We're a consumer drone brand, and our contract maker will build this one for us. I want a small camera quadcopter that folds up into a cube and lives in a jacket pocket or a school bag. It's for beginners of 14 and up, flying indoors or outside on a calm day. It's a cheap gift item, so cost matters a lot. Plan on 100,000 a year.

Folded, it should be a cube no more than 80 mm a side, with nothing loose and nothing to take off first. Open, keep it inside 200 x 200 mm. It has to open and close by hand without tools, stay open by itself on the table and stay shut in a bag. Ready to fly it should weigh under 90 g and hover for 0.09 h, a bit over five minutes. With the battery half empty I still want thrust of at least 1.3 times its weight, or it will feel dead. It flies from our 2.4 GHz handset and sends its picture to a phone over WiFi. The USB charger is already ordered: it charges one 3.7 V lithium cell to 4.2 V through a two-pole BT2.0 socket, so the battery must come out. There must be a control on the craft itself that kills the motors whatever the software is doing.

The maker is a plastics moulder with a hand assembly line. Side actions make their tools dear and slow, so use them only where they earn their place. The line works with small screwdrivers and simple presses. People will break things, so our repair desk should be able to change a damaged rotor arm with hand tools.

**Design reasoning**

**What the brief comes down to**

My first mass budget is 70 g. The pieces add up to more: four wing units at 7.2 g, four rotors at 0.9 g, shells 26 g, battery 13 g, boards and small parts 7.5 g, together 79 g. I size everything for that, so the weight is 0.079 x 9.81 = 0.78 N.

- Hover: 0.19 N a rotor.
- Full thrust on a fresh cell: 0.35 N a rotor, the load case for wings and hinges.
- Folding: 90 degrees by hand, with rotors and body sharing the inside of the cube.

**Decisions**

1. **The cube's sides are the rotor arms.** Four square panels hinge on the edges of a top cap and hang down when shut. Hinged at the base and folding up, they would be closed by their own thrust: 0.35 N x 29.8 mm = 10.4 N mm on every latch. Hinged at the top, thrust drives each wing into its open stop.

2. **Motors hang under the wings.** On top, motor and propeller would stand about 14 mm proud of each folded side, and the cube would grow from 69.4 to about 98 mm. Underneath, they fold inward. This calls for a narrow body, so it becomes an hourglass with a 21 mm waist. The folded propeller hub then clears it by about 0.7 mm.

3. **55 mm propellers, driven directly.** They just fit under a 56 mm panel. Ideal hover power goes with 1/diameter, so 40 mm propellers would need 55/40 = 1.4 times as much and cost over a minute of flight. Folded, neighbouring propellers cross on the body's diagonals. Parked at 20 degrees they pass 2 x 13.55 x tan 20° = 9.9 mm apart, centre to centre, against a 7 mm chord. The user must therefore turn the blades to between 15 and 30 degrees before folding.

4. **8 x 16 mm coreless motors.** At 17,000 rpm/V they give 0.56 N mm/A.

| Each rotor | Needed | Available |
|---|---|---|
| Hover, 21,500 rpm | 1.1 N mm | 1.3 N mm rated |
| Full duty at half charge, 26,400 rpm | 1.7 N mm | 1.7 N mm peak |

 The peak has no margin and a fresh cell could drive the motor past it, so the controller limits each motor to 3.2 A. The motor's own sleeve bearings carry the shaft. Opposite rotors turn alike, which needs two hands of propeller.

5. **Wings are open lattices with a spar.** A closed panel would starve the rotor below it. I allow a tenth of the thrust for ribs 1.5 mm wide. A channel 9.2 mm wide runs from motor to hinge, carries the load and hides the motor leads. The can is pressed 0.1 mm tight into its socket. It may run at 85 °C, where ABS relaxes, so silicone fills the lead slot: 19 mm² x 1 MPa = 19 N against 3.4 N in a landing.

6. **A spring holds the wing open and magnets hold it shut.** A moulded detent would wear, and a wing that slipped out of it would droop. The torsion spring gives 6.7 N mm at level; the wing's weight takes at most 0.079 N x 29.8 mm = 2.4 N mm. Shut, the spring gives 15 N mm, or 15/55 = 0.27 N at the magnets, which hold 1.2 N.

7. **Two headed pins per hinge.** They are 1.5 mm steel, tight in the wing and free in the cap. Leaving the middle open lets the motor leads cross close to the axis, where they bend instead of stretching. The heads stand 0.3 mm off the lugs so that nippers can draw them.

8. **The hourglass is split at the waist.** In one piece its outside would be trapped in the mould without side actions all round. As two flares, each shell draws straight off over its narrow end. A milky polycarbonate band between them locates both and spreads the light of the board inside it.

9. **The battery sits in the base behind a captive-screw door.** Hover takes 4 x 2.15 A x 0.68 duty + 0.33 A = 6.2 A. I choose a 550 mAh cell, 37 x 25 x 8 mm. The door opens at every charge, so its M1.6 screw runs in a brass insert and not in plastic. A foam pad stops rattle.

10. **The top button cuts the supply.** It toggles a latch that switches the main transistor, independent of the controller. The button lies flush, so a flat surface cannot press it.

**Making it at 100,000 a year**

- Cap, button, wings, flares, base and door: injection-moulded ABS, mostly with 0.9 to 1.2 mm walls. The band is PC and the propellers PP.
- The cap's eight hinge eyes are formed by the two mould halves meeting, without slides. Slides remain for the wing's pin bores (two), the lower flare's magnet pockets (four) and the camera bore (one).
- Pins are cold-headed and knurled where the wing grips them; springs are coiled from stainless wire; foam pads are die-cut.
- Bought: motors, cell, camera, WiFi board, magnets, plugs, 16 thread-forming screws, and the door's screw, clip and insert.

**Wires**

- Motor pairs: 26 AWG, through spar and hinge to sockets under the flight board. All four sockets share one pin-out, and the motor's own leads set its direction, so a swapped plug cannot reverse a rotor.
- Supply pair: 22 AWG, through the waist. A comb in the base takes its pull, and 37 mm of folded slack lets the plug come out with the cell.
- Camera link and light leads carry coiled slack so that they can be plugged in before the shells close.

**Assembly, with the craft on its head**

1. Fit magnet, motor and propeller to each wing.
2. Hang each wing on its first pin, lay in the spring, press it down and push in the second pin.
3. Drop in the button, screw on the flight board, plug in the motors and camera link.
4. Fit band and light board to the upper flare, plug in the light and screw the flare to the cap.
5. Glue the catch magnets into the lower flare and thread it on; two long screws clamp the waist.
6. Fit camera and WiFi board to the base, plug in the link, screw the base on through its feet.
7. Plug in the cell, stow it, close the door.

**Check against the brief**

- Folded, 80 mm cube: met, 69.4 x 69.4 x 72 mm.
- Open, 200 x 200 mm: met, 175 x 175 mm.
- Under 90 g: 79 g by estimate, over my 70 g budget; to be weighed with the larger cell.
- Hover 0.09 h: missed. 0.55 Ah / 6.2 A = 0.089 h to an empty cell, and 0.071 h if a fifth of the charge is kept for landing. The cell must be larger: 6.2 A x 0.09 h = 0.56 Ah before any reserve and 0.56 / 0.8 = 0.70 Ah with it, plus what its own weight adds. On the same footprint that is a cell 8 x 0.70 / 0.55 = 10.2 mm thick, and the bay is 9.4 mm high, of which the squeezed pad takes 1.4 mm. Still to be worked out are the final size for the craft's final weight and a taller bay, whose roof now clears the lower flare by only 0.8 mm.
- Thrust 1.3 times weight at half charge: 4 x 0.29 N / 0.78 N = 1.5 by estimate; to be tested on a thrust stand, with the softer blades and against the final weight.
- Opens and closes by hand, nothing loose: met, at under 1 N a wing, but the blades must be parked first.
- Stays open: met, 6.7 N mm of spring against 2.4 N mm of weight. Stays shut in a bag: to be tested. A wing lets go at 1.2 - 0.27 = 0.9 N. That is little among books, so if one opens, the magnets must be made stronger.
- Handset and WiFi: provided for; to be tested.
- Charger: met, with a 3.7 V cell on a BT2.0 plug.
- Motor cut-off on the craft: provided for by the latch circuit; to be tested.
- Wing change with hand tools: provided for, but the shells must come off to unplug the motor. The pull that draws a knurled pin has yet to be measured.
- Screwdrivers and simple presses on the line: not enough alone. The door's insert is melted in, the motors, magnets and camera are glued, and the boards are soldered. The maker must confirm a heated tip and gluing places, and either solder the boards or buy them in ready soldered.
- Indoors or outside on a calm day: not shown; to be flown with the final blades and cell.
- Few side actions: seven slides, in three moulds.
- Low cost: not costed. Parts, line time and moulds, with what each slide adds, must be priced before release.

Weak spots I accept or still have to settle:

- A wing forced past its open stop yields in the lattice at about 10 N, by estimate.
- The blades are open at the sides. They can cut a beginner's fingers, so they must be moulded in a softer PP that still grips the shaft and, at full speed, leaves the skin of a dummy finger whole; the pack warns to keep hands and faces away. A fixed guard around the tips won't do: folded, it would run into the flares.
- The motor-current shunts have no amplifier, so their reading needs proving. If it is too coarse to hold 3.2 A, the flight board must get one.
- The shut-offs in the cap and base moulds need care, as do sharp inside corners in base and flares, which must be rounded before the tools are cut.

The model that follows still has blades of ordinary PP and the 550 mAh cell. Both changes hold up its release: the first because someone could get hurt, the second because you would not get the flight time you asked for.

design.py (build123d, millimetres) builds the pieces and their assembly, and ends with product, the parts list, where each made piece names the folder of its shop programs. Its other words: bodies: what moves as one, the first standing still; joins: how the copies of a body hold; joints: a tree, each at 0 in the pose drawn; after: joints that move first; holds_by: the pair that keeps a setting, or hand, or load; flexible: thin and springy; stops: copies that meet at the end of a range; springs: their two ends; cables: drawn only; order: each copy with the way it comes from, and how far; show: about six seconds of the product at work; yearly: how many are made in a year; spec: the ratings, loads, sizes and flows of such a product; turn: leaves its place by turning; drives: what moves each axis; balances: it walks, flies, swims or balances. Part 1 of 2:

FILE: design.py
"""Folding cube camera quadcopter: an hourglass body, four sprung lattice wings, four inverted motors."""
import functools
import math

from build123d import *


# Mouldings in general
WALL, FLOOR = 1.0, 1.2
RIB = 1.0
DRAFT, PIN_DRAFT = 1.0, 0.6
SIDES = (0, 90, 180, 270)
NAMES = ("front", "right", "rear", "left")

# The bevelled square that cap, wings and base share
HEIGHT = 72
PANEL, PANEL_TOP, PANEL_DEPTH, LAND = 56, 48.8, 6.5, 0.8
CORNER, CORNER_TOP, EDGE_ROUND = 2.5, 2.0, 0.5
BEVEL = (PANEL - PANEL_TOP) / 2 / (PANEL_DEPTH - LAND)
NODE, LATTICE_RIB, NODE_ROUND, TIP_ROUND = 11.25, 1.5, 2.4, 0.5

# Thread-forming screws 1.4
SCREW, SCREW_SHORT, SCREW_LONG, SCREW_HEAD, SCREW_HEAD_H = 1.4, 5, 8, 2.7, 1.15
PILOT, CLEARANCE, BOSS, WELL, COLUMN, SPIGOT = 1.12, 1.6, 3.3, 2.9, 5.5, 0.8
TIP_ROOM, LEAD_IN, PLAY = 0.6, 0.3, 0.1
# The battery door opens at every charge: a necked screw M1.6 x 5 in a brass insert, kept in the door by an E-clip
DOOR_THREAD, DOOR_PITCH, DOOR_SCREW_L, DOOR_HEAD, DOOR_HEAD_H, DOOR_HOLE = 1.6, 0.35, 5, 3.2, 1.3, 1.8
NECK, NECK_L, CLIP, CLIP_H, CLIP_GAP, CLIP_SEAT = 1.2, 2.1, 3, 0.3, 1.0, 3.6  # DIN 6799 size 1.2
INSERT, INSERT_L, INSERT_BOSS = 2.6, 3, 5.6

# Hinge
ARM = 59.5
HINGE_Y, HINGE_DROP, FOLD = 29.7, 5, 90
PIVOT = ARM - HINGE_Y
KNUCKLE, KNUCKLE_TOP, EYE, BARREL = 29, 0.4, 1.7, 2.6
STOP_Y, END_PLAY, SWING_GAP = 29.3, 0.25, 0.2
SPRING_BAY, WIRE_GATE = (2.6, 11), 3  # from and to, each side of the middle
LUG_GUSSET, LUG_GUSSET_TO = 1.6, 19
POCKETS = ((4, 7), (11, 5))  # middle and length; ribs of 1.0 between them
POCKET_W = 2.3
LEDGE, LEDGE_ROOT, LUG_TIP = 36, 0.3, (31.7, 1.6)
LUG_X = (KNUCKLE + 2 * END_PLAY + LEDGE) / 4
LUG_EYE, LUG_CHIN = 1.8, 0.5
LUG_POCKET = (1.2, 2.7)  # walls of 1.0
PIN, PIN_LENGTH, PIN_HEAD, PIN_HEAD_H, PIN_POINT = 1.5, 16.6, 2.2, 0.5, 0.3
PIN_TIGHT, PIN_FREE, PIN_GAP = 1.48, 1.6, 0.3  # in the wing, in the lug, and under the head, where nippers draw it to change a wing
SPRING_WIRE, SPRING_R, SPRING_TURNS, SPRING_PITCH = 0.5, 1.25, 14, 0.53
SPRING_LEG, SPRING_X, SPRING_PRELOAD, LEG_SLOT = 6, 3.1, 78, 1.2
SPRING_SEAT = SPRING_R + SPRING_WIRE / 2 - HINGE_DROP

# Wing
WING_FRAME, LATTICE_DEPTH, DIMPLE, DIMPLE_DEPTH = 23, 1.5, 1.0, 0.2
SPAR, SPAR_DEPTH, GROOVE, GROOVE_DEPTH = 9.2, 4.2, 5.6, 0.5
SPAR_TAPER = (4.5, 20)  # between these places its flanges deepen to the rim's lower edge
WINDOW, WINDOW_Y = (2, 2.4), 5.2
SOCKET, SOCKET_END, SOCKET_BORE, RIDGE, RIDGE_Y = 10.3, 12.2, 7.9, 4.4, 6.6
MOTOR_SEAT, SEAT_LAND, SEAT_BORE, LEAD_SLOT, COMBS = 2.6, 2.8, 6.4, 2, (10, 18)
MAGNET, MAGNET_Z = 2, 12
MAGNET_H, CATCH_H, MAGNET_HOLE = 2, 1, 2.06
KEEPER_Y = PIVOT - (HEIGHT - HINGE_DROP - MAGNET_Z)
SHUT_Y = HINGE_Y - (PANEL_DEPTH - HINGE_DROP)

# Coreless motor 8 x 16 with a 1 mm shaft
MOTOR, MOTOR_L, SHAFT, SHAFT_OUT = 8, 16, 1.0, 4
CAN_WALL, END_CAP, CAP_SPIGOT, BRUSH_ROOM = 0.3, 0.6, 3.2, 5.6
STEM, STEM_BORE, STEM_TOP, BUSH_L, FIELD, FIELD_L = 2.6, 2, 5.5, 1.5, 6, 9
COIL, COIL_BORE, COIL_L, COIL_HUB, COIL_TOP, COMMUTATOR, BRUSH = 7, 6.3, 11, 1.2, 3.8, 1.6, 0.2

# Propeller 55 mm: radius, chord, blade angle, crown
BLADE = ((1.2, 2.6, 30, 0.5), (3.5, 3.8, 27, 0.55), (6.5, 5.4, 24, 0.55), (10, 6.6, 21, 0.55), (14, 7, 18.5, 0.5),
         (18, 6.7, 16.5, 0.5), (22, 5.6, 15, 0.45), (25, 4.1, 14, 0.4), (26.7, 2.5, 13.5, 0.3), (27.5, 0.9, 13, 0.1))
BLADE_EDGE, BLADE_HOLLOW = 0.5, 0.1  # blunt edges
HUB, HUB_L, HUB_GAP = 4, 4.5, 0.3
HUB_BORE, HUB_FLATS = 1.2, 0.9  # three crush flats grip the shaft
BLADE_ANGLES, PARKED = (14, -1, 20, 20), 20  # folded, the blades pass each other and the waist from 15 to 30 degrees

# Top cap and button
CAP_FRAME, CAP_POCKET = 22.1, 2.2
CAP_FLOOR = CAP_POCKET + WALL
CAP_CORING, CAP_BOSS_END = 1.4, 8
CAP_SCREW = (-4, -23)  # one under each hinge
BUTTON, BUTTON_ROUND, BUTTON_EDGE, BUTTON_PLAY = 13.2, 2.8, 0.3, 0.2
BUTTON_PAD, PAD_DEPTH = 7.5, 0.15
BUTTON_FLANGE, BUTTON_STEM, BUTTON_FLOAT, STROKE = 0.8, 2, 0.4, 0.25

# Hourglass: each face is one arc from the waist to the rim
WAIST, WAIST_Z, FLARE_H, FLARE_WALL = 21, 36.6, 28.1, 0.9
FLARE_R = (FLARE_H ** 2 + ((PANEL - WAIST) / 2) ** 2) / (PANEL - WAIST)
RIM = FLARE_H + LAND
FLUTES, FLUTE_FAN, FLUTE_R = 10, 0.15, 0.6
FLUTE_DEPTHS = ((0, 0.23), (10, 0.23), (20, -0.03))
VENT, VENT_FANS, VENT_FROM, VENT_TO = 1.1, (0.33, 0.54), 18.2, 21.1
POST, POST_FACE = 3.2, 27.8
BAND_H = 1.6
SLEEVE, SLEEVE_H, BAND_BORE, DECK, DECK_TOP = 18.4, 4.4, 16, 2.4, 3.6
WAIST_SCREW, WAIST_BOSS_END, WIRE_WAY = 5.2, 5.6, (19, 6)

# Base
FOOT = 5.1
FOOT_H, FOOT_AT = 1.5, 20.3
BASE_TOP = WAIST_Z - RIM
BASE_FLOOR = FOOT_H + FLOOR
BASE_BOSS_END = 7.2
BEZEL, BEZEL_BORE, BEZEL_FACE, CAMERA_Z = 7.7, 5.4, 27.8, 4
CAMERA_BOX, CAMERA_BOX_Y, CAMERA_BOX_Z = 8.2, (22.4, 16), 0.2
BEZEL_RING = 2.4
LENS_BARREL, LENS_L, LENS, LENS_CONE = 5, 4.4, 1.6, 2.6
SENSOR, SENSOR_L = 5.4, 2.4
BAY, BAY_Y, BAY_ROOF, BAY_ROUND, BAY_EAVES = (38.4, 34), 1.2, 12.1, 1.2, 1.2
BAY_REAR, BAY_TOP = BAY_Y + BAY[1] / 2, BAY_ROOF + WALL
BAY_SILL = 5.6  # windows lighten the bay and let the cell's warmth out; the craft's lead comes in through the last
BAY_WINDOWS = (((9, 16), (17, -2.5)), ((9, 16), (-17, -2.5)), ((10, 4), (-11, -15.6)), ((14, 3), (-7, BAY_REAR)), ((8, 8), (12.3, 15.8)))
DOOR_PLAY, TAB, TAB_X, TAB_REACH, EAR, DOOR_SCREW = 0.2, 5, 11, 1.2, 5, (10.5, -18.6)
HOOK_ROOM, INSERT_END = BASE_FLOOR + RIB + 3 * DOOR_PLAY, BASE_FLOOR + CLIP_H + INSERT_L + WALL
CELL, CELL_Y, CELL_SEAL, CELL_PLAY = (37, 25, 8), -2.7, 3, 0.4  # pouch cell 802535 and 2 mm for its protection board
CELL_STOP, CELL_STOP_X, CELL_STOP_END = (20, 1.3), -2, 3.1
CELL_PAD, BARO_FOAM, PAD_ROUND = (12, 18, 2), (7, 7, 5), 1  # soft open-cell polyurethane, squeezed 30 % on the cell, 10 % on the sensor
CELL_PAD_X = 6  # the pad presses inside the triangle of the door's two hooks and its screw
POWER_SOCKET, POWER_NOSE, POWER_GRIP = (6.4, 3.2, 7), (4.6, 2, 4.5), (6.4, 3.2, 6)
POWER_AT, POWER_PITCH = (-1, 14.7), 2  # the pair lies loose behind the cell
COMB_X, COMB, COMB_END, COMB_SLOT = 7.2, 1.6, 8.5, 1.0  # the grip of the craft's lead
WIFI, WIFI_Y, WIFI_SCREW, WIFI_LINK = (26, 18, 0.8), -1, 10.5, (0, -3.7)
WIFI_Z = BAY_TOP + SCREW_SHORT

# Boards and their plugs (PicoBlade 1.25; Pico-Lock 1.5 for the motors)
PCB = 0.8
BOARD, BOARD_CHAMFER, BOARD_TOP, BOARD_SCREW, BOARD_NOTCH = 40, 2, 63.3, 15, (4, 3)
PITCH, PIN_HOLE, PIN_D, PIN_L = 1.25, 0.52, 0.32, 1.8
SOCKET_SIDE, SOCKET_THICK, SOCKET_H, SOCKET_DEPTH = 1.5, 3.4, 4.2, 3
PLUG_SIDE, PLUG_THICK, PLUG_GRIP, PLUG_KEY, PLUG_TIGHT = 1.0, 2.2, 1.0, (1.0, 0.3), 0.04
LOCK_Y, LOCK_PITCH, LOCK_SOCKET, LOCK_NOSE, LOCK_GRIP = 12.5, 1.5, (6.75, 6.1, 2), (4, 1.1, 3.5), (5, 1.8, 1.5)
LINK_AT, LIGHT_AT, SUPPLY_AT, BARO_AT, ANTENNA_AT = (8.5, 10.5), (4.6, -0.2), (-11.3, 7), (1, 12.4), (17.5, -7)
SUPPLY_PITCH, SUPPLY_HOLE, WIRE_HOLE = 3.4, 1.3, 0.6
SWITCH, SWITCH_BODY, SWITCH_H, PLUNGER = 4.5, 2.8, 3.8, 2.4  # tact switch PTS647
LIGHT_BOARD, LIGHT_TOP, LIGHT_SLOT, LIGHT_LEADS = 15.8, 36.2, (10, 6), ((4.8, -6.2), (6.2, -4.8))
THIN_LEAD, MOTOR_LEAD, POWER_LEAD, FLEX = 0.6, 0.8, 1.2, 0.2  # 30, 26 and 22 AWG, and the camera's flex
LINK_COIL, LIGHT_COIL = (6.5, 27, 30), (8, 45, 48)  # where the slack of two leads lies: radius, from and to what height

BOTTOM = (Align.CENTER, Align.CENTER, Align.MIN)
TOP = (Align.CENTER, Align.CENTER, Align.MAX)


def level(z):
    return Plane.XY.offset(z)


def corners(at):
    return [(x * at, y * at) for x in (-1, 1) for y in (-1, 1)]


def pinwheel(x, y):
    return [(x, y), (-y, x), (-x, -y), (y, -x)]


def squares(rows, ruled=True):
    """A solid through rounded squares: height, side, corner radius."""
    with BuildPart() as body:
        for z, side, radius in rows:
            with BuildSketch(level(z)):
                RectangleRounded(side, side, radius)
        loft(ruled=ruled)
    return body.part


def posts(places, d, start, end, taper=DRAFT):
    """Round bosses or core pins, d across at their root."""
    with BuildPart() as body:
        with BuildSketch(level(start)):
            with Locations(*places):
                Circle(d / 2)
        extrude(amount=end - start, taper=taper)
    return body.part


def turned(*outline):
    """A round solid from its outline of radius and height."""
    with BuildPart() as body:
        with BuildSketch(Plane.XZ):
            Polygon(*outline, align=None)
        revolve(axis=Axis.Z)
    return body.part


def pilots(places, mouth, end, d=PILOT, lead=LEAD_IN):
    """Holes along z with a lead-in at their mouth. Those for screws have draft; pin bores and magnet seats have none."""
    way = math.copysign(1, end - mouth)
    narrowing = abs(end - mouth) * math.tan(math.radians(PIN_DRAFT)) * (d == PILOT)
    with BuildPart() as hole:
        with BuildSketch(Plane.XZ):
            Polygon((0, mouth), (d / 2 + lead, mouth), (d / 2, mouth + way * lead), (d / 2 - narrowing, end), (0, end), align=None)
        revolve(axis=Axis.Z)
    return [Pos(*place) * hole.part for place in places]


def block(size, at, start, end, taper=DRAFT, radius=0):
    """A drafted block or pocket, of that size at its root."""
    with BuildPart() as body:
        for z, inset in ((start, 0), (end, abs(end - start) * math.tan(math.radians(taper)))):
            with BuildSketch(level(z)):
                with Locations(at):
                    width, depth = (side - 2 * inset for side in size)
                    RectangleRounded(width, depth, radius - inset) if radius else Rectangle(width, depth)
        loft(ruled=True)
    return body.part


def gussets(outline, x, thickness):
    """Two drafted ribs under a panel, at x each side of the middle. The outline is in y and z."""
    with BuildPart() as ribs:
        with BuildSketch(Plane.YZ):
            Polygon(*outline, align=None)
        extrude(amount=PANEL / 2, both=True)
    return [ribs.part & block((thickness, 2 * PANEL), (side * x, 0), 0, -PANEL_DEPTH - 1) for side in (-1, 1)]


def all_round(shape):
    return [shape.rotate(Axis.Z, turn) for turn in SIDES]


@functools.cache
def panel():
    """The bevelled square of cap and wing, its top at z = 0."""
    with BuildPart() as body:
        add(squares([(-PANEL_DEPTH, PANEL, CORNER), (LAND - PANEL_DEPTH, PANEL, CORNER), (0, PANEL_TOP, CORNER_TOP)]))
        fillet(body.faces().sort_by(Axis.Z)[-1].edges(), EDGE_ROUND)
    return body.part


def panel_room(ceiling, wall=WALL):
    """What a wall of that thickness leaves inside the bevelled square."""
    knee = LAND - PANEL_DEPTH - wall * math.tan(math.atan(BEVEL) / 2)
    side = PANEL - 2 * wall
    return squares([(-PANEL_DEPTH - 1, side, CORNER - wall), (knee, side, CORNER - wall),
                    (ceiling, side - 2 * BEVEL * (ceiling - knee), CORNER - wall)])


def lattice(frame, point_round, diamonds=SIDES):
    """The cells between two diagonals and a diamond: four squares on their points and eight triangles."""
    inset = LATTICE_RIB / math.sqrt(2)
    reach, half_base = NODE - inset, frame - NODE - inset
    with BuildSketch() as diamond:
        Polygon((0, -inset), (-reach, -NODE), (0, -NODE - reach), (reach, -NODE), align=None)
        fillet(diamond.vertices().sort_by(Axis.Y)[1:], NODE_ROUND)
        fillet(diamond.vertices().sort_by(Axis.Y)[0], point_round)
    with BuildSketch() as triangle:
        Polygon((0, -NODE - inset), (-half_base, -frame), (half_base, -frame), align=None)
        fillet(triangle.vertices().sort_by(Axis.Y)[-1], NODE_ROUND)
        fillet(triangle.vertices().group_by(Axis.Y)[0], TIP_ROUND)
    with BuildSketch() as cells:
        add([diamond.sketch.rotate(Axis.Z, turn) for turn in diamonds])
        add([(Pos(x, 0) * triangle.sketch).rotate(Axis.Z, turn) for turn in SIDES for x in (-NODE, NODE)])
    return cells.sketch


def knuckle():
    """The wing's half of the hinge: a flat back that is the open stop, a barrel that hides the spring, four cheeks."""
    stop, z = ARM - STOP_Y, -HINGE_DROP
    on_barrel = (stop, z + math.sqrt(BARREL ** 2 - (stop - PIVOT) ** 2))
    root = PANEL_TOP / 2 - EDGE_ROUND
    first, last = SPRING_BAY
    with BuildPart() as body:
        with BuildSketch(Plane.YZ):
            with BuildLine():
                Polyline((PIVOT, z - EYE), (PANEL / 2 - WALL / 2, -PANEL_DEPTH), (root, -LATTICE_DEPTH), (root, -KNUCKLE_TOP / 2),
                         (stop, -KNUCKLE_TOP), on_barrel)
                RadiusArc(on_barrel, (PIVOT + BARREL, z), BARREL)
                Line((PIVOT + BARREL, z), (PIVOT + EYE, z))
                RadiusArc((PIVOT + EYE, z), (PIVOT, z - EYE), EYE)
            make_face()
        extrude(amount=KNUCKLE, both=True)
        add(block((KNUCKLE + 0.1, PANEL), (0, PIVOT), z - BARREL, 0), mode=Mode.INTERSECT)
        # spring bays and the gate for the motor leads, open below; a coil pressed onto its bay's round floor is in line with the pin
        for x, width in ((0, WIRE_GATE), *((side * (first + last) / 2, last - first) for side in (-1, 1))):
            with BuildSketch(Plane.YZ.offset(x)):
                with Locations((PIVOT, z - EYE)):
                    SlotCenterToCenter(2 * EYE, 2 * EYE, rotation=90)
            extrude(amount=width / 2, both=True, mode=Mode.SUBTRACT)
    return body.part


@functools.cache
def make_wing():
    """Lattice panel with motor socket, lead channel and knuckle. Origin: the motor's axis in the top face; the hinge lies toward +y."""
    z, ceiling = -HINGE_DROP, -GROOVE_DEPTH - WALL
    inner_rim = PANEL / 2 - WALL
    with BuildPart() as wing:
        add(panel())
        add(knuckle())
        add(panel_room(-LATTICE_DEPTH), mode=Mode.SUBTRACT)
        # coring behind the knuckle
        add(block((KNUCKLE - 2 * WALL, 2 * BARREL), (0, inner_rim - BARREL), -PANEL_DEPTH, z + EYE), mode=Mode.SUBTRACT)
        # lattice windows, less the spar
        with BuildSketch(level(-LATTICE_DEPTH)) as windows:
            add(lattice(WING_FRAME, TIP_ROUND * 2))
            Circle(SOCKET / 2, mode=Mode.SUBTRACT)
            Rectangle(SPAR, PANEL, align=(Align.CENTER, Align.MIN), mode=Mode.SUBTRACT)
        extrude(amount=LATTICE_DEPTH, mode=Mode.SUBTRACT)
        add(posts(corners(NODE), DIMPLE, 0, -DIMPLE_DEPTH, 30), mode=Mode.SUBTRACT)
        # spar: a channel that carries the wing's load, and the motor leads in two combs
        with BuildSketch(Plane.YZ):
            Polygon((0, -LATTICE_DEPTH), (0, -SPAR_DEPTH), (SPAR_TAPER[0], -SPAR_DEPTH), (SPAR_TAPER[1], -PANEL_DEPTH),
                    (PANEL / 2, -PANEL_DEPTH), (PANEL / 2, -LATTICE_DEPTH), align=None)
        add(extrude(amount=SPAR, both=True, mode=Mode.PRIVATE) & block((SPAR, inner_rim + WALL / 2), (0, inner_rim / 2 + WALL / 4), -LATTICE_DEPTH, -PANEL_DEPTH - 1))
        add(block((SPAR - 2 * FLOOR, inner_rim), (0, inner_rim / 2), -PANEL_DEPTH, z + EYE), mode=Mode.SUBTRACT)
        add(block((SPAR - 2 * FLOOR - 2 * PLAY, PANEL_TOP / 2), (0, PANEL_TOP / 4), z + EYE, -LATTICE_DEPTH), mode=Mode.SUBTRACT)
        for y in COMBS:
            add(block((SPAR - WALL, WALL + PLAY), (0, y), -LATTICE_DEPTH, z + EYE))
        # motor socket: 0.1 tight, with a seat that takes the thrust; the slot in its ridge passes the leads and is then filled with adhesive
        add(posts([(0, 0)], SOCKET, -LATTICE_DEPTH, -SOCKET_END, DRAFT))
        add(block((RIDGE, RIDGE_Y), (0, RIDGE_Y / 2), -LATTICE_DEPTH, -SOCKET_END, radius=2 * TIP_ROUND))
        grip = MOTOR_SEAT + END_CAP
        mouth = SOCKET_BORE / 2 + (SOCKET_END - grip - SEAT_LAND) * math.tan(math.radians(PIN_DRAFT))
        add(turned((0, -SOCKET_END), (mouth + LEAD_IN / 2, -SOCKET_END), (mouth, LEAD_IN - SOCKET_END), (SOCKET_BORE / 2, -grip - SEAT_LAND),
                   (SOCKET_BORE / 2, -grip), (SOCKET_BORE / 2 - PLAY / 2, -MOTOR_SEAT), (0, -MOTOR_SEAT)), mode=Mode.SUBTRACT)
        add(posts([(0, 0)], SEAT_BORE, -MOTOR_SEAT, ceiling), mode=Mode.SUBTRACT)
        add(block((LEAD_SLOT, COMBS[-1] + WALL), (0, (COMBS[-1] + WALL) / 2), -SOCKET_END, -LATTICE_DEPTH, DRAFT), mode=Mode.SUBTRACT)
        # sunken name plate, and the window over the lead slot
        with BuildSketch():
            with Locations((0, WING_FRAME / 2 - GROOVE / 3)):
                Rectangle(GROOVE, WING_FRAME + GROOVE * 2 / 3)
            fillet(vertices().group_by(Axis.Y)[0], GROOVE / 2 - 0.2)
        extrude(amount=-GROOVE_DEPTH, taper=3 * DRAFT, mode=Mode.SUBTRACT)
        add(block(WINDOW, (0, WINDOW_Y), 0, -LATTICE_DEPTH), mode=Mode.SUBTRACT)
        # knuckle: coring pockets, ways for the leads and both spring legs, pin bores
        for x, length in POCKETS:
            for side in (-1, 1):
                add(block((length, POCKET_W), (side * x, ARM - STOP_Y - RIB - POCKET_W / 2), 0, z + EYE + RIB), mode=Mode.SUBTRACT)
        add(block((WIRE_GATE, 4 * BARREL), (0, PIVOT), -PANEL_DEPTH - 1, z + EYE, 0), mode=Mode.SUBTRACT)
        add(block((LEG_SLOT, 2 * BARREL), (SPRING_BAY[0] + LEG_SLOT / 2, PIVOT + BARREL), z - BARREL, z + EYE, 0), mode=Mode.SUBTRACT)
        add(block((LEG_SLOT, 2 * BARREL), (SPRING_BAY[1] - LEG_SLOT / 2, PIVOT - BARREL), z - BARREL, SPRING_SEAT, 0), mode=Mode.SUBTRACT)
        for side in (-1, 1):
            add(Plane((0, PIVOT, z), z_dir=(side, 0, 0)) * pilots([(0, 0)], KNUCKLE / 2 + PLAY, 0, PIN_TIGHT)[0], mode=Mode.SUBTRACT)
        # seat of the closing magnet under the free edge
        add(block((MAGNET + 2 * RIB, MAGNET + 2 * RIB + WALL / 2), (0, KEEPER_Y - WALL / 4), -PANEL_DEPTH, -WALL, -DRAFT, WALL) & panel_room(-WALL, WALL / 2))
        add(pilots([(0, KEEPER_Y)], -PANEL_DEPTH, MAGNET_H - PANEL_DEPTH, MAGNET_HOLE, LEAD_IN / 2), mode=Mode.SUBTRACT)
        add(posts([(0, KEEPER_Y + LEAD_IN)], MAGNET - 2 * LEAD_IN, MAGNET_H - PANEL_DEPTH, -LATTICE_DEPTH - WALL), mode=Mode.SUBTRACT)
    return wing.part


def ledge_top(y):
    """Height of the cap's sloping hinge ledge at a distance y from the middle."""
    root = PANEL_TOP / 2 - EDGE_ROUND
    return -LEDGE_ROOT - (LUG_TIP[1] - LEDGE_ROOT) * (y - root) / (LUG_TIP[0] - root)


def ledge():
    """The cap's half of the front hinge: a sloping ledge between two lugs."""
    root, z = PANEL_TOP / 2 - EDGE_ROUND, -HINGE_DROP
    with BuildPart() as body:
        with BuildSketch(Plane.YZ):
            with BuildLine():
                Polyline((-HINGE_Y, z - LUG_EYE), (WALL / 2 - PANEL / 2, -PANEL_DEPTH), (-root, -CAP_CORING), (-root, -LEDGE_ROOT),
                         (-LUG_TIP[0], -LUG_TIP[1]), (-LUG_TIP[0], -LUG_TIP[1] - LAND), (-HINGE_Y - LUG_EYE, z))
                RadiusArc((-HINGE_Y - LUG_EYE, z), (-HINGE_Y, z - LUG_EYE), -LUG_EYE)
            make_face()
        extrude(amount=LEDGE, both=True)
        add(block((LEDGE + 0.1, PANEL), (0, -HINGE_Y), z - BARREL, 0), mode=Mode.INTERSECT)
    return body.part


def lug_eye(x):
    """What forms a lug's eye in the line of draw: its pocket runs down round the pin's underside, and a slot from below arches over the pin in both its walls."""
    z, reach = -HINGE_DROP, 2 * EYE
    between = block((LUG_POCKET[0], 2 * reach), (x, -HINGE_Y), 0, z - reach)
    slots = []
    for way in (1, -1):
        with BuildPart() as slot:
            with BuildSketch(Plane.YZ.offset(x)):
                with Locations((-HINGE_Y, z + way * reach / 2)):
                    SlotCenterToCenter(reach, PIN_FREE, rotation=90)
            extrude(amount=(LEDGE - KNUCKLE) / 4, both=True)
        slots.append(slot.part)
    chin = block((LUG_X, reach), (x, -HINGE_Y - reach / 2), z - reach, z - LUG_CHIN, 0)  # the walls end blunt in front of the pin
    return block(LUG_POCKET, (x, -STOP_Y), 0, z + EYE) + (slots[0] & between), slots[1] + chin - between


@functools.cache
def make_top_cap():
    """Ribbed lid that carries the four hinges, the button and the flight board. Origin: the middle of its top face."""
    z, gap = -HINGE_DROP, KNUCKLE + 2 * END_PLAY
    back = HINGE_Y - BARREL - SWING_GAP
    board_z = BOARD_TOP - HEIGHT
    with BuildPart() as cap:
        add(panel())
        add(all_round(ledge()))
        add(panel_room(-CAP_CORING), mode=Mode.SUBTRACT)
        add(block((2 * (CAP_FRAME + WALL),) * 2, (0, 0), -WALL, -CAP_FLOOR, radius=WALL))
        # a gusset ties each lug to the floor of the cells
        for rib in gussets(((-PANEL / 2, -PANEL_DEPTH), (-PANEL_TOP / 2, -PANEL_DEPTH), (-LUG_GUSSET_TO, -CAP_FLOOR), (-LUG_GUSSET_TO, -WALL), (-PANEL / 2, -WALL)),
                           LUG_X, LUG_GUSSET):
            add(all_round(rib & panel_room(-WALL, WALL / 2)))
        # between the lugs the wall steps in and the ledge ends in the wing's stop
        add(all_round(block((gap + 2 * WALL, 2 * (WALL + SWING_GAP)), (0, -back), ledge_top(back) - WALL, -PANEL_DEPTH) & panel()))
        add(all_round(block((gap, 2 * BARREL + 1), (0, -back - BARREL - 0.4), z - BARREL, z + BARREL + SWING_GAP, DRAFT)), mode=Mode.SUBTRACT)
        add(all_round(block((gap - 0.1, 2 * BARREL), (0, -STOP_Y - BARREL), z, 0, 0)), mode=Mode.SUBTRACT)
        for side in (-1, 1):
            for room in lug_eye(side * LUG_X):
                add(all_round(room), mode=Mode.SUBTRACT)
        # notches for the motor leads and the spring's leg
        add(all_round(block((WIRE_GATE, 2 * BARREL), (0, -back), z - BARREL, z + EYE)), mode=Mode.SUBTRACT)
        add(all_round(block((LEG_SLOT, 2 * BARREL), (SPRING_X, -back), z - BARREL, SPRING_SEAT)), mode=Mode.SUBTRACT)
        # sunken cells; the front one is the button's guide
        with BuildSketch():
            add(lattice(CAP_FRAME, NODE_ROUND, SIDES[1:]))
        extrude(amount=-CAP_POCKET, taper=2 * DRAFT, mode=Mode.SUBTRACT)
        with BuildSketch():
            with Locations((0, -NODE)):
                RectangleRounded(*(BUTTON + 2 * BUTTON_PLAY,) * 2, BUTTON_ROUND + BUTTON_PLAY, rotation=45)
        extrude(amount=-CAP_FLOOR, taper=-DRAFT, mode=Mode.SUBTRACT)
        # bosses for the flight board and for the upper flare
        for places, root, end, through in ((corners(BOARD_SCREW), -CAP_FLOOR, board_z, PCB), (pinwheel(*CAP_SCREW), -CAP_CORING, -CAP_BOSS_END, WALL)):
            add(posts(places, BOSS, root, end) - block((2 * CAP_FRAME + WALL,) * 2, (0, 0), -CAP_FLOOR, 0, 0))
            add(pilots(places, end, end - through + SCREW_SHORT + TIP_ROOM), mode=Mode.SUBTRACT)
    return cap.part


def make_button():
    """Hollow key, flush with the ribs so that nothing flat can press it. Its stem rests on the switch, and its flange floats under the cap
    so that no tolerance can hold the switch down. Origin: in the cap's top face."""
    flange = -CAP_FLOOR - BUTTON_FLOAT
    under = flange - RIB
    with BuildPart() as button:
        add(block((BUTTON, BUTTON), (0, 0), flange, 0, DRAFT, BUTTON_ROUND))
        fillet(button.faces().sort_by(Axis.Z)[-1].edges(), BUTTON_EDGE)
        add(block((BUTTON + 2 * BUTTON_FLANGE,) * 2, (0, 0), under, flange, radius=BUTTON_ROUND + BUTTON_FLANGE))
        add(block((BUTTON - 2 * WALL,) * 2, (0, 0), under, -PAD_DEPTH - FLOOR, DRAFT, BUTTON_ROUND - WALL), mode=Mode.SUBTRACT)
        add(block((BUTTON_PAD, BUTTON_PAD), (0, 0), 0, -PAD_DEPTH, 30, WALL), mode=Mode.SUBTRACT)
        add(posts([(0, 0)], BUTTON_STEM, -WALL / 2, BOARD_TOP + SWITCH_H - HEIGHT))
    return button.part


def half_width(z, wall=0):
    """Half the hourglass's width at a distance z from the waist, outside or a wall further in."""
    return WAIST / 2 + FLARE_R - math.sqrt((FLARE_R + wall) ** 2 - z ** 2)


@functools.cache
def hourglass(wall, start, end):
    """One half of the hourglass as a solid, widening toward +z."""
    first, last = (math.asin(z / (FLARE_R + wall)) for z in (start, end))
    heights = [(FLARE_R + wall) * math.sin(first + (last - first) * k / 8) for k in range(9)]
    return squares([(z, 2 * half_width(z, wall), CORNER - wall) for z in heights], ruled=False)


def flute(fan):
    """A groove on the front face that fans out with it and fades before the vents."""
    centres = [Vector(fan * half_width(z), -half_width(z), z) + Vector(0, half_width(z) - WAIST / 2 - FLARE_R, -z) * (FLUTE_R - depth) / FLARE_R
               for z, depth in FLUTE_DEPTHS]
    with BuildPart() as groove:
        with BuildLine():
            path = ThreePointArc(*centres)
        with BuildSketch(Plane(path @ 0, x_dir=(path % 0).cross(Vector(1, 0, 0)), z_dir=path % 0)):
            Circle(FLUTE_R)
        sweep()
    return groove.part


@functools.cache
def flare():
    """The shell that both flares start from, with flutes, vents and the deck at the waist. Origin: the middle of the waist."""
    with BuildPart() as shell:
        add(hourglass(0, BAND_H / 2, FLARE_H))
        add(block((PANEL, PANEL), (0, 0), FLARE_H, RIM, 0, CORNER))
        add(hourglass(FLARE_WALL, DECK_TOP, RIM + 0.2), mode=Mode.SUBTRACT)
        add(block((SLEEVE + 2 * PLAY,) * 2, (0, 0), 0, DECK, radius=CORNER - FLARE_WALL), mode=Mode.SUBTRACT)
        with BuildSketch():
            for fan in (side * fan for side in (-1, 1) for fan in VENT_FANS):
                middle, length = (VENT_FROM + VENT_TO) / 2, (VENT_TO - VENT_FROM) * math.hypot(1, fan)
                with PolarLocations(0, len(SIDES)):
                    with Locations((fan * middle, -middle)):
                        SlotOverall(length, VENT, rotation=90 + math.degrees(math.atan(fan)))
        extrude(amount=RIM, mode=Mode.SUBTRACT)
        add([copy for k in range(FLUTES) for copy in all_round(flute(FLUTE_FAN * (k - (FLUTES - 1) / 2)))], mode=Mode.SUBTRACT)
    return shell.part


def wire_way(turn):
    with BuildPart() as way:
        with BuildSketch():
            SlotOverall(*WIRE_WAY, rotation=turn)
        extrude(amount=DECK_TOP + WALL)
    return way.part


@functools.cache
def make_upper_flare():
    """Upper half of the hourglass, with four screw wells under the cap and two bosses at the waist."""
    seat, board = HEIGHT - CAP_BOSS_END - WAIST_Z, LIGHT_TOP - WAIST_Z
    waist = [(WAIST_SCREW, WAIST_SCREW), (-WAIST_SCREW, -WAIST_SCREW)]
    with BuildPart() as part:
        add(flare())
        add(wire_way(-45), mode=Mode.SUBTRACT)
        add(posts(waist, BOSS, DECK, board))
        add(posts(waist, BOSS, DECK_TOP, WAIST_BOSS_END))
        add(pilots(waist, board, WAIST_BOSS_END), mode=Mode.SUBTRACT)
        # screw wells
        add(posts(pinwheel(*CAP_SCREW), COLUMN, seat + SPIGOT, FLARE_H / 2, -DRAFT) & hourglass(FLARE_WALL / 2, DECK, RIM))
        add(posts(pinwheel(*CAP_SCREW), WELL, seat - WALL, FLARE_H / 2, -DRAFT), mode=Mode.SUBTRACT)
        add(pilots(pinwheel(*CAP_SCREW), seat + SPIGOT, seat, BOSS, LEAD_IN / 2), mode=Mode.SUBTRACT)
        add(posts(pinwheel(*CAP_SCREW), CLEARANCE, seat, seat - WALL, 0), mode=Mode.SUBTRACT)
    return part.part


def catch_post():
    """A fin on the front face, whose magnet stops and holds the folded wing."""
    z = WAIST_Z - MAGNET_Z
    lean = (RIM - z) * math.tan(math.radians(2 * DRAFT))
    with BuildPart() as post:
        with BuildSketch(Plane.XZ.offset(POST_FACE)):
            with BuildLine():
                Polyline((-POST / 2, z), (-POST / 2 - lean, RIM), (POST / 2 + lean, RIM), (POST / 2, z))
                ThreePointArc((POST / 2, z), (0, z - POST / 2), (-POST / 2, z))
            make_face()
        extrude(amount=VENT_FROM - POST_FACE)
        add(block((PANEL, 2 * POST_FACE + 0.1), (0, 0), RIM, 0), mode=Mode.INTERSECT)
        add(hourglass(FLARE_WALL / 2, DECK, RIM + 0.1), mode=Mode.SUBTRACT)
    return post.part


def magnet_pocket(reach=POST_FACE + PLAY):
    return Plane((0, 0, WAIST_Z - MAGNET_Z), z_dir=(0, -1, 0)) * pilots([(0, 0)], reach, SHUT_Y - CATCH_H, MAGNET_HOLE, LEAD_IN / 2)[0]


def post_coring(more=0):
    """The hollows behind the magnets."""
    size = (POST - 2 * WALL + PLAY + more, POST + more)
    return all_round(block(size, (0, CATCH_H + WALL + 2 * PLAY + POST / 2 - SHUT_Y), RIM, WAIST_Z - MAGNET_Z - more))


@functools.cache
def make_lower_flare():
    """Lower half of the hourglass, lying on its head: four catch posts, bosses for the base, screw seats at the waist."""
    boss_end, board = WAIST_Z - BASE_BOSS_END, WAIST_Z - LIGHT_TOP + PCB
    waist = [(WAIST_SCREW, -WAIST_SCREW), (-WAIST_SCREW, WAIST_SCREW)]
    with BuildPart() as part:
        add(flare())
        add(wire_way(45), mode=Mode.SUBTRACT)
        add(posts(waist, CLEARANCE + 2 * WALL, DECK, board))
        add(pilots(waist, board, DECK_TOP, CLEARANCE, LEAD_IN / 2), mode=Mode.SUBTRACT)
        add(all_round(catch_post()))
        add(all_round(magnet_pocket()), mode=Mode.SUBTRACT)
        add(post_coring(), mode=Mode.SUBTRACT)
        # bosses for the base screws
        add(posts(corners(FOOT_AT), BOSS - 2 * PLAY, boss_end, FLARE_H / 2, -DRAFT) & hourglass(FLARE_WALL / 2, DECK, boss_end + 0.2))
        add(pilots(corners(FOOT_AT), boss_end, boss_end + WALL - SCREW_SHORT - TIP_ROOM), mode=Mode.SUBTRACT)
    return part.part


def make_light_band():
    """Milky ring at the waist; its sleeve locates both flares."""
    with BuildPart() as band:
        add(block((WAIST, WAIST), (0, 0), -BAND_H / 2, BAND_H / 2, 0, CORNER))
        for side in (-1, 1):
            add(block((SLEEVE, SLEEVE), (0, 0), 0, side * SLEEVE_H / 2, radius=CORNER - FLARE_WALL))
        for side in (-1, 1):
            add(block((BAND_BORE, BAND_BORE), (0, 0), -BAND_H / 2, side * SLEEVE_H / 2, -DRAFT, WALL / 2), mode=Mode.SUBTRACT)
        chamfer([edge for face in band.faces().sort_by(Axis.Z)[::len(band.faces()) - 1] for edge in face.outer_wire().edges()], LEAD_IN)
    return band.part


def base_room(wall, floor):
    """What a wall and a floor of those thicknesses leave inside the base."""
    shoulder = FOOT_H + PANEL_DEPTH - LAND
    inset = wall * math.hypot(1, BEVEL)
    return squares([(FOOT_H + floor, PANEL_TOP + 2 * (BEVEL * floor - inset), CORNER - wall),
                    (shoulder + (inset - wall) / BEVEL, PANEL - 2 * wall, CORNER - wall), (BASE_TOP + 1, PANEL - 2 * wall, CORNER - wall)])


def bay(wall, start):
    """The battery bay from a height up, or what lies a wall further out. The ends of its roof slope to clear the lower flare."""
    eaves, roof = BAY_ROOF - BAY_EAVES + wall * math.tan(math.pi / 8), BAY_ROOF + wall
    with BuildPart() as body:
        for z in (start, eaves, roof):
            length, width = grown(BAY, wall - (z - FOOT_H) * math.tan(math.radians(DRAFT)))
            with BuildSketch(level(z)):
                with Locations((0, BAY_Y)):
                    RectangleRounded(length - 2 * max(z - eaves, 0), width, BAY_ROUND + wall)
        loft(ruled=True)
    return body.part


def bay_windows():
    return [block(size, at, BAY_TOP, BAY_SILL) for size, at in BAY_WINDOWS]


def grown(size, by):
    return size[0] + 2 * by, size[1] + 2 * by


def bezel():
    """The round nose in the base's front edge."""
    with BuildPart() as nose:
        with BuildSketch(Plane.XZ.offset(PANEL / 2)):
            with BuildLine():
                Polyline((-BEZEL / 2, CAMERA_Z), (-BEZEL / 2 - PLAY, BASE_TOP), (BEZEL / 2 + PLAY, BASE_TOP), (BEZEL / 2, CAMERA_Z))
                ThreePointArc((BEZEL / 2, CAMERA_Z), (0, CAMERA_Z - BEZEL / 2), (-BEZEL / 2, CAMERA_Z))
            make_face()
        extrude(amount=CAMERA_BOX_Y[0] - PANEL / 2)
        add(block((PANEL, 2 * BEZEL_FACE + PLAY), (0, 0), BASE_TOP, 0), mode=Mode.INTERSECT)
    return nose.part


@functools.cache
def make_base_tray():
    """Bevelled tray with feet, camera bezel and a battery bay that opens downward. Origin: on the floor."""
    shoulder = FOOT_H + PANEL_DEPTH - LAND
    front, back = CAMERA_BOX_Y
    pocket, (ear_x, ear_y) = SENSOR + 2 * PLAY, DOOR_SCREW
    wifi, channel = [(side * WIFI_SCREW, WIFI_Y) for side in (-1, 1)], CELL_Y + CELL[1] / 2 + CELL_PLAY
    with BuildPart() as tray:
        add(squares([(FOOT_H, PANEL_TOP, CORNER_TOP), (shoulder, PANEL, CORNER), (BASE_TOP, PANEL, CORNER)]))
        fillet(tray.faces().sort_by(Axis.Z)[0].edges(), EDGE_ROUND)
        add(posts(corners(FOOT_AT), FOOT, FOOT_H, 0))
        fillet([face.outer_wire().edge() for face in tray.faces().group_by(Axis.Z)[0]], LEAD_IN)
        add(base_room(WALL, FLOOR), mode=Mode.SUBTRACT)
        # camera bezel, and the box behind it that holds the sensor
        add(bezel())
        add(block((BEZEL + 5 * PLAY, BEZEL_FACE - front + 4 * PLAY), (0, -(BEZEL_FACE + front) / 2), FOOT_H, BASE_TOP) & base_room(WALL / 2, WALL / 2))
        add(block((CAMERA_BOX, front + WALL - back), (0, -(front + WALL + back) / 2), BASE_FLOOR + WALL, CAMERA_BOX_Z, radius=WALL / 2))
        add(block((pocket, front - back - WALL), (0, -(front + back + WALL) / 2), CAMERA_Z - SENSOR / 2, BASE_TOP, -DRAFT), mode=Mode.SUBTRACT)
        add(block((LENS_BARREL + PLAY, BEZEL_FACE - BEZEL_RING - front + 1), (0, (BEZEL_RING - BEZEL_FACE - front + 1) / 2), CAMERA_Z, BASE_TOP, -DRAFT), mode=Mode.SUBTRACT)
        add(Plane((0, 0, CAMERA_Z), z_dir=(0, -1, 0)) * bezel_bore(), mode=Mode.SUBTRACT)
        # battery bay with the seats of the door, its clip and its insert
        add(bay(WALL, BASE_FLOOR))
        add(block((EAR + 2 * WALL, EAR + WALL), (ear_x, ear_y - WALL / 2), FOOT_H, BASE_FLOOR + FLOOR, radius=WALL))
        add(block((INSERT_BOSS, INSERT_BOSS + WALL), (ear_x, ear_y + WALL / 2), BASE_FLOOR, INSERT_END + WALL, radius=INSERT_BOSS / 2 - LEAD_IN))
        add(bay(0, FOOT_H), mode=Mode.SUBTRACT)
        add(block((EAR, 2 * EAR), (ear_x, ear_y + EAR / 2), FOOT_H, BASE_FLOOR, radius=WALL), mode=Mode.SUBTRACT)
        add(posts([DOOR_SCREW], CLIP_SEAT, BASE_FLOOR, BASE_FLOOR + CLIP_H, 0), mode=Mode.SUBTRACT)
        add(posts([DOOR_SCREW], INSERT, BASE_FLOOR, INSERT_END, 0), mode=Mode.SUBTRACT)
        for side in (-1, 1):
            add(block((TAB + 2 * DOOR_PLAY, 2 * FLOOR), (side * TAB_X, BAY_REAR), FOOT_H, HOOK_ROOM, 0), mode=Mode.SUBTRACT)
        # a wall parts the cell from the channel of its plug; a comb across the channel pinches the craft's lead and takes its pull
        add(block(CELL_STOP, (CELL_STOP_X, channel + CELL_STOP[1] / 2), BAY_ROOF, CELL_STOP_END))
        add(block((COMB, BAY_REAR - channel), (COMB_X, (BAY_REAR + channel + WALL) / 2), BAY_ROOF, COMB_END))
        for y, _ in pin_row(2, POWER_PITCH):
            add(block((2 * COMB, COMB_SLOT), (COMB_X, POWER_AT[1] + y), BAY_ROOF, COMB_END, -DRAFT), mode=Mode.SUBTRACT)
        add(bay_windows(), mode=Mode.SUBTRACT)
        # bosses for the video board, and screw wells in the feet
        add(posts(wifi, BOSS, BAY_TOP, WIFI_Z, DRAFT))
        add(pilots(wifi, WIFI_Z, WIFI_Z + WIFI[2] - SCREW_SHORT - TIP_ROOM), mode=Mode.SUBTRACT)
        add(posts(corners(FOOT_AT), COLUMN, BASE_FLOOR, BASE_BOSS_END + SPIGOT, DRAFT))
        add(posts(corners(FOOT_AT), WELL, BASE_BOSS_END - WALL, 0, -DRAFT), mode=Mode.SUBTRACT)
        add(pilots(corners(FOOT_AT), BASE_BOSS_END + SPIGOT, BASE_BOSS_END, BOSS, LEAD_IN / 2), mode=Mode.SUBTRACT)
        add(posts(corners(FOOT_AT), CLEARANCE, BASE_BOSS_END, BASE_BOSS_END - WALL, 0), mode=Mode.SUBTRACT)
    return tray.part


def bezel_bore(reach=PANEL / 2 + 1):
    """The lens barrel's seat, opened out at the front to a shadow ring."""
    seat = LENS_BARREL / 2 + PLAY / 2
    with BuildPart() as bore:
        with BuildSketch(Plane.XZ):
            Polygon((0, CAMERA_BOX_Y[0] - 1), (seat, CAMERA_BOX_Y[0] - 1), (seat, BEZEL_FACE - 1.5), (BEZEL_BORE / 2, BEZEL_FACE - 1),
                    (BEZEL_BORE / 2, reach), (0, reach), align=None)
        revolve(axis=Axis.Z)
    return bore.part


def make_battery_door():
    """Plate with two hooks at the rear and a screwed ear at the front. Origin: in its outer face."""
    edge, hook = BAY_REAR + FLOOR - DOOR_PLAY, FLOOR + DOOR_PLAY
    with BuildPart() as door:
        with BuildSketch():
            with Locations((0, BAY_Y)):
                RectangleRounded(*grown(BAY, -DOOR_PLAY), BAY_ROUND)
            with Locations((DOOR_SCREW[0], DOOR_SCREW[1] + EAR / 2)):
                RectangleRounded(EAR - 2 * DOOR_PLAY, 2 * (EAR - DOOR_PLAY), WALL)
            with Locations(DOOR_SCREW):
                Circle(DOOR_HOLE / 2, mode=Mode.SUBTRACT)
        extrude(amount=FLOOR)
        for side in (-1, 1):
            with BuildSketch(Plane.YZ.offset(side * TAB_X)):
                Polygon((edge - 2 * WALL, 0), (edge, 0), (edge, hook), (edge + TAB_REACH, hook), (edge + TAB_REACH, hook + RIB - LEAD_IN),
                        (edge + TAB_REACH - LEAD_IN, hook + RIB), (edge - 1.5 * WALL, hook + RIB), (edge - 2 * WALL, FLOOR), align=None)
            extrude(amount=TAB / 2, both=True)
    return door.part

def make_propeller(hand):
    """Two twisted blades that blow downward; hand 1 turns anticlockwise seen from above. Origin: the middle of the hub."""
    with BuildPart() as blade:
        for radius, chord, angle, crown in BLADE:
            y, z = hand * chord / 2 * math.cos(math.radians(angle)), chord / 2 * math.sin(math.radians(angle))
            edge = BLADE_EDGE / 2
            with BuildSketch(Plane.YZ.offset(radius)):
                with BuildLine():
                    ThreePointArc((y, z + edge), (0, edge + crown), (-y, edge - z))
                    Line((-y, edge - z), (-y, -edge - z))
                    ThreePointArc((-y, -edge - z), (0, crown * BLADE_HOLLOW * 2 - edge), (y, z - edge))
                    Line((y, z - edge), (y, z + edge))
                make_face()
        loft()
    with BuildPart() as propeller:
        with BuildSketch(Plane.XZ):
            Polygon((0, -HUB_L / 2), (HUB / 2, -HUB_L / 2), (HUB / 2, HUB_L / 2), (0, HUB_L / 2), align=None)
        revolve(axis=Axis.Z)
        fillet(propeller.faces().sort_by(Axis.Z)[0].edges(), LEAD_IN)
        add([blade.part, blade.part.rotate(Axis.Z, 180)])
        # blind bore: the thrust presses its floor onto the shaft's end
        with BuildSketch(level(HUB_L / 2)):
            Circle(HUB_BORE / 2)
            RegularPolygon(HUB_FLATS / 2, 3, major_radius=False, mode=Mode.INTERSECT)
        extrude(amount=HUB_GAP - SHAFT_OUT, mode=Mode.SUBTRACT)
        add(turned((0, HUB_L / 2), (HUB_FLATS, HUB_L / 2), (0, HUB_L / 2 - HUB_FLATS)), mode=Mode.SUBTRACT)
    return propeller.part


def make_propeller_cw():
    return make_propeller(-1)


def make_propeller_ccw():
    return make_propeller(1)


PIN_OUTLINE = ((0, -PIN_LENGTH), (PIN / 2 - PIN_POINT, -PIN_LENGTH), (PIN / 2, 2 * PIN_POINT - PIN_LENGTH), (PIN / 2, 0), (PIN_HEAD / 2, 0),
               (PIN_HEAD / 2, PIN_HEAD_H - 0.2), (PIN_HEAD / 2 - 0.2, PIN_HEAD_H), (0, PIN_HEAD_H))


def make_hinge_pin():
    """Headed pin, tight in the wing's knuckle and free in the cap's lug. Origin: under its head."""
    return turned(*PIN_OUTLINE)


def make_hinge_spring():
    """Torsion spring that lifts a wing; folding winds it tighter."""
    length = SPRING_TURNS * SPRING_PITCH
    with BuildPart() as spring:
        with BuildLine():
            coil = Helix(SPRING_PITCH, length, SPRING_R)
        with BuildSketch(Plane(coil @ 0, z_dir=coil % 0)):
            Circle(SPRING_WIRE / 2)
        sweep(is_frenet=True)
        for end, way in zip(spring.faces().filter_by(GeomType.PLANE).sort_by(Axis.Z), (-1, 1)):
            extrude(end, amount=SPRING_LEG, dir=(0, way, 0))
    return spring.part


def make_pad(size):
    with BuildPart() as pad:
        with BuildSketch():
            RectangleRounded(*size[:2], PAD_ROUND)
        extrude(amount=size[2])
    return pad.part


def make_battery_pad():
    return make_pad(CELL_PAD)


def make_barometer_foam():
    return make_pad(BARO_FOAM)


def pin_row(poles, pitch=PITCH):
    return [((k - (poles - 1) / 2) * pitch, 0) for k in range(poles)]


def make_flight_board():
    with BuildPart() as board:
        with BuildSketch():
            Rectangle(BOARD, BOARD)
            chamfer(vertices(), BOARD_CHAMFER)
            with Locations(*corners(BOARD_SCREW)):
                Circle(CLEARANCE / 2, mode=Mode.SUBTRACT)
            # the motor leads pass through a notch in each edge to their sockets underneath
            with PolarLocations(0, len(SIDES)), Locations((0, -BOARD / 2)):
                RectangleRounded(*BOARD_NOTCH, 1, mode=Mode.SUBTRACT)
            for at, poles, pitch, hole in ((LINK_AT, 3, PITCH, PIN_HOLE), (LIGHT_AT, 2, PITCH, PIN_HOLE),
                                           (SUPPLY_AT, 2, SUPPLY_PITCH, SUPPLY_HOLE), (ANTENNA_AT, 1, 0, WIRE_HOLE)):
                with Locations(at), Locations(*pin_row(poles, pitch)):
                    Circle(hole / 2, mode=Mode.SUBTRACT)
        extrude(amount=PCB)
    return board.part


def make_light_board():
    with BuildPart() as board:
        with BuildSketch():
            RectangleRounded(LIGHT_BOARD, LIGHT_BOARD, 1)
            SlotOverall(*LIGHT_SLOT, rotation=-45, mode=Mode.SUBTRACT)
            with Locations((WAIST_SCREW, WAIST_SCREW), (-WAIST_SCREW, -WAIST_SCREW)):
                Circle(CLEARANCE / 2, mode=Mode.SUBTRACT)
            with Locations(*LIGHT_LEADS):
                Circle(WIRE_HOLE / 2, mode=Mode.SUBTRACT)
        extrude(amount=PCB)
    return board.part


# Bought parts. The motor's origin is the middle of its rear face, and its shaft points down.
def ring(outer, inner, low, high):
    return turned((inner / 2, low), (outer / 2, low), (outer / 2, high), (inner / 2, high))


def make_motor_can():
    r, floor = MOTOR / 2, 2 * CAN_WALL - MOTOR_L
    return turned((r, -END_CAP), (r - CAN_WALL, -END_CAP), (r - CAN_WALL, floor), (STEM / 2, floor), (STEM / 2, -STEM_TOP),
                  (STEM_BORE / 2, -STEM_TOP), (STEM_BORE / 2, -MOTOR_L), (r - CAN_WALL, -MOTOR_L), (r, CAN_WALL - MOTOR_L))


def make_motor_end_cap():
    r = MOTOR / 2 - CAN_WALL
    with BuildPart() as cap:
        add(turned((0, 0), (r, 0), (r + CAN_WALL / 2, -END_CAP), (r, -END_CAP), (r, -CAP_SPIGOT), (BRUSH_ROOM / 2, -CAP_SPIGOT),
                   (BRUSH_ROOM / 2, -2 * END_CAP), (0, -2 * END_CAP)))
        # two wire brushes beside the commutator
        with BuildSketch(Plane.XZ):
            with Locations(*[(side * (COMMUTATOR / 2 + BRUSH * 0.6), -COIL_TOP * 2 / 3) for side in (-1, 1)]):
                Circle(BRUSH / 2)
        extrude(amount=BRUSH_ROOM / 2, both=True)
    return cap.part


def make_motor_magnet():
    return ring(FIELD, STEM, -STEM_TOP - FIELD_L - CAN_WALL, -STEM_TOP - CAN_WALL)


def make_motor_bearing():
    return ring(STEM_BORE, SHAFT + 0.04, 0, BUSH_L)


def make_motor_rotor():
    """Shaft, commutator, hub and the ironless cup winding."""
    hub, tip, top = -COIL_TOP - COIL_HUB, -MOTOR_L - SHAFT_OUT, -2 * END_CAP - PLAY
    return turned((0, top), (COMMUTATOR / 2, top), (COMMUTATOR / 2, -COIL_TOP), (COIL / 2, -COIL_TOP), (COIL / 2, -COIL_TOP - COIL_L),
                  (COIL_BORE / 2, -COIL_TOP - COIL_L), (COIL_BORE / 2, hub), (STEM_BORE / 2, hub), (STEM_BORE / 2, PLAY / 2 - STEM_TOP),
                  (SHAFT / 2, PLAY / 2 - STEM_TOP), (SHAFT / 2, tip + PLAY), (SHAFT / 2 - PLAY, tip), (0, tip))


def make_magnet(height):
    r, edge = MAGNET / 2, 0.15
    return turned((0, 0), (r - edge, 0), (r, edge), (r, height - edge), (r - edge, height), (0, height))


def make_screw(length):
    r, head = SCREW / 2, SCREW_HEAD / 2
    with BuildPart() as screw:
        add(turned((0, -length), (0.15, -length), (r, 0.8 * SCREW - length), (r, 0), (head, 0), (head, 0.6 * SCREW_HEAD_H), (0.7 * head, SCREW_HEAD_H), (0, SCREW_HEAD_H)))
        with BuildSketch(level(SCREW_HEAD_H)):
            Rectangle(SCREW, SCREW / 4)
            Rectangle(SCREW / 4, SCREW)
        extrude(amount=-SCREW / 2, mode=Mode.SUBTRACT)
    return screw.part


def make_door_screw():
    r, head = DOOR_THREAD / 2, DOOR_HEAD / 2
    with BuildPart() as screw:
        add(turned((0, -DOOR_SCREW_L), (r - 0.2, -DOOR_SCREW_L), (r, 0.2 - DOOR_SCREW_L), (r, -NECK_L), (NECK / 2, -NECK_L), (NECK / 2, 0),
                   (head, 0), (head, DOOR_HEAD_H / 2), (0.65 * head, DOOR_HEAD_H), (0, DOOR_HEAD_H)))
        with BuildSketch(level(DOOR_HEAD_H)):
            Rectangle(DOOR_THREAD, DOOR_THREAD / 4)
            Rectangle(DOOR_THREAD / 4, DOOR_THREAD)
        extrude(amount=-DOOR_THREAD / 2, mode=Mode.SUBTRACT)
    return screw.part


def make_door_clip():
    with BuildPart() as clip:
        with BuildSketch():
            Circle(CLIP / 2)
            Circle(NECK / 2, mode=Mode.SUBTRACT)
            Rectangle(CLIP, CLIP_GAP, align=(Align.MIN, Align.CENTER), mode=Mode.SUBTRACT)
        extrude(amount=CLIP_H)
    return clip.part


def make_door_insert():
    return ring(INSERT, DOOR_THREAD, -INSERT_L, 0)


def plug_nose(poles, tight=0):
    """Section of a plug with its key."""
    with BuildSketch() as nose:
        Rectangle((poles - 1) * PITCH + 2 * PLUG_SIDE + tight, PLUG_THICK + tight)
        with Locations((0, PLUG_THICK / 2)):
            Rectangle(PLUG_KEY[0], 2 * PLUG_KEY[1])
    return nose.sketch


def make_plug(poles):
    """Origin: at the socket's mouth; the nose points to -z."""
    with BuildPart() as plug:
        Box((poles - 1) * PITCH + 2 * SOCKET_SIDE, SOCKET_THICK - 2 * LEAD_IN, PLUG_GRIP, align=BOTTOM)
        extrude(plug_nose(poles, PLUG_TIGHT), amount=-SOCKET_DEPTH)
    return plug.part


def make_upright_socket(poles):
    with BuildPart() as socket:
        Box((poles - 1) * PITCH + 2 * SOCKET_SIDE, SOCKET_THICK, SOCKET_H, align=BOTTOM)
        extrude(level(SOCKET_H) * plug_nose(poles), amount=-SOCKET_DEPTH, mode=Mode.SUBTRACT)
        add(posts(pin_row(poles), PIN_D, 0, -PIN_L, 0))
    return socket.part


def lock_nose(tight=0):
    """Section of a motor's plug; two cut corners key it."""
    with BuildSketch() as nose:
        Rectangle(*grown(LOCK_NOSE, tight / 2))
        chamfer(vertices().group_by(Axis.Y)[0], LEAD_IN)
    return nose.sketch


MOUTH = Plane((0, -LOCK_SOCKET[1] / 2, LOCK_SOCKET[2] / 2), x_dir=(1, 0, 0), z_dir=(0, -1, 0))


def make_motor_socket():
    """Side-entry socket on surface pads, its mouth toward -y."""
    with BuildPart() as socket:
        Box(*LOCK_SOCKET, align=BOTTOM)
        extrude(MOUTH * lock_nose(), amount=-LOCK_NOSE[2], mode=Mode.SUBTRACT)
    return socket.part


def make_motor_plug():
    with BuildPart() as plug:
        Box(*LOCK_GRIP, align=BOTTOM)
        extrude(lock_nose(PLUG_TIGHT), amount=-LOCK_NOSE[2])
    return plug.part


def make_switch():
    with BuildPart() as switch:
        Box(SWITCH, SWITCH, SWITCH_BODY, align=BOTTOM)
        add(posts([(0, 0)], PLUNGER + PLAY, SWITCH_BODY, SWITCH_BODY / 2 - STROKE, 0), mode=Mode.SUBTRACT)
    return switch.part


def make_switch_plunger():
    return posts([(0, 0)], PLUNGER, SWITCH_BODY / 2, SWITCH_H, 0)


def make_battery():
    """Pouch cell; the taped end at +x covers its tabs and protection strip."""
    with BuildPart() as cell:
        Box(*CELL, align=BOTTOM)
        fillet(cell.edges().filter_by(Axis.X), 1.5)
        chamfer(cell.faces().sort_by(Axis.X)[-1].edges(), WALL)
    return cell.part


def power_nose(tight=0):
    """Section of the battery plug; two cut corners key it."""
    with BuildSketch() as nose:
        Rectangle(*grown(POWER_NOSE, tight / 2))
        chamfer(vertices().group_by(Axis.Y)[0], 2 * LEAD_IN)
    return nose.sketch


def make_battery_socket():
    """Two-pole socket on the craft's lead. Origin: at its mouth, which faces -z."""
    with BuildPart() as socket:
        Box(*POWER_SOCKET, align=BOTTOM)
        extrude(power_nose(), amount=POWER_NOSE[2], mode=Mode.SUBTRACT)
    return socket.part


def make_battery_plug():
    with BuildPart() as plug:
        Box(*POWER_GRIP, align=TOP)
        extrude(power_nose(PLUG_TIGHT), amount=POWER_NOSE[2])
    return plug.part


def make_video_board():
    """WiFi module: board, screened radio, video chip, the flex socket at its front edge and the socket for the link."""
    with BuildPart() as module:
        with BuildSketch():
            RectangleRounded(*WIFI[:2], 1)
            with GridLocations(2 * WIFI_SCREW, 0, 2, 1):
                Circle(CLEARANCE / 2, mode=Mode.SUBTRACT)
        extrude(amount=WIFI[2])
        add(block((12, 7), (0, 2), WIFI[2], WIFI[2] + 1.6, 0))
        add(block((8, 3), (0, 1.5 - WIFI[1] / 2), WIFI[2], WIFI[2] + 1, 0))
        add(block((7, 7), (0, 1), 0, -0.9, 0))
        add(Pos(*WIFI_LINK, WIFI[2]) * make_upright_socket(3))
    return module.part


def make_camera():
    """Sensor holder and lens barrel, looking along +z. Origin: the holder's front face."""
    reach = BEZEL_FACE - CAMERA_BOX_Y[0]
    with BuildPart() as camera:
        Box(SENSOR, SENSOR, SENSOR_L, align=TOP)
        add(turned((0, 0), (LENS_BARREL / 2, 0), (LENS_BARREL / 2, reach), (LENS_CONE / 2, reach), (LENS / 2, LENS_L + LEAD_IN), (LENS / 2, LENS_L - WALL), (0, LENS_L - WALL)))
    return camera.part


def make_camera_lens():
    with BuildPart() as lens:
        add(posts([(0, 0)], LENS, LENS_L - WALL, LENS_L + 2 * LEAD_IN, 0))
        fillet(lens.faces().sort_by(Axis.Z)[-1].edges(), LEAD_IN)
    return lens.part


# Places
FLIP = Rot(180, 0, 0)
TURNS = [Rot(0, 0, turn) for turn in SIDES]
WINGS = [turn * Pos(0, -ARM, HEIGHT) for turn in TURNS]
MOTORS = [wing * Pos(0, 0, -MOTOR_SEAT) for wing in WINGS]
PROPELLERS = [motor * Pos(0, 0, -MOTOR_L - HUB_GAP - HUB_L / 2) * Rot(0, 0, angle) for motor, angle in zip(MOTORS, BLADE_ANGLES)]
SPRINGS = [wing * Plane((SPRING_X, PIVOT, -HINGE_DROP), x_dir=(0, 0, 1), z_dir=(1, 0, 0)).location for wing in WINGS]
PINS = [wing * Pos(side * (LEDGE / 2 + PIN_GAP), PIVOT, -HINGE_DROP) * Rot(0, side * 90, 0) for wing in WINGS for side in (-1, 1)]
BOARD_UNDER = BOARD_TOP - PCB
MOTOR_SOCKETS = [turn * Pos(0, -LOCK_Y, BOARD_UNDER) * Rot(0, 180, 0) for turn in TURNS]
LINK, LIGHT = (Pos(*at, BOARD_UNDER) * FLIP for at in (LINK_AT, LIGHT_AT))
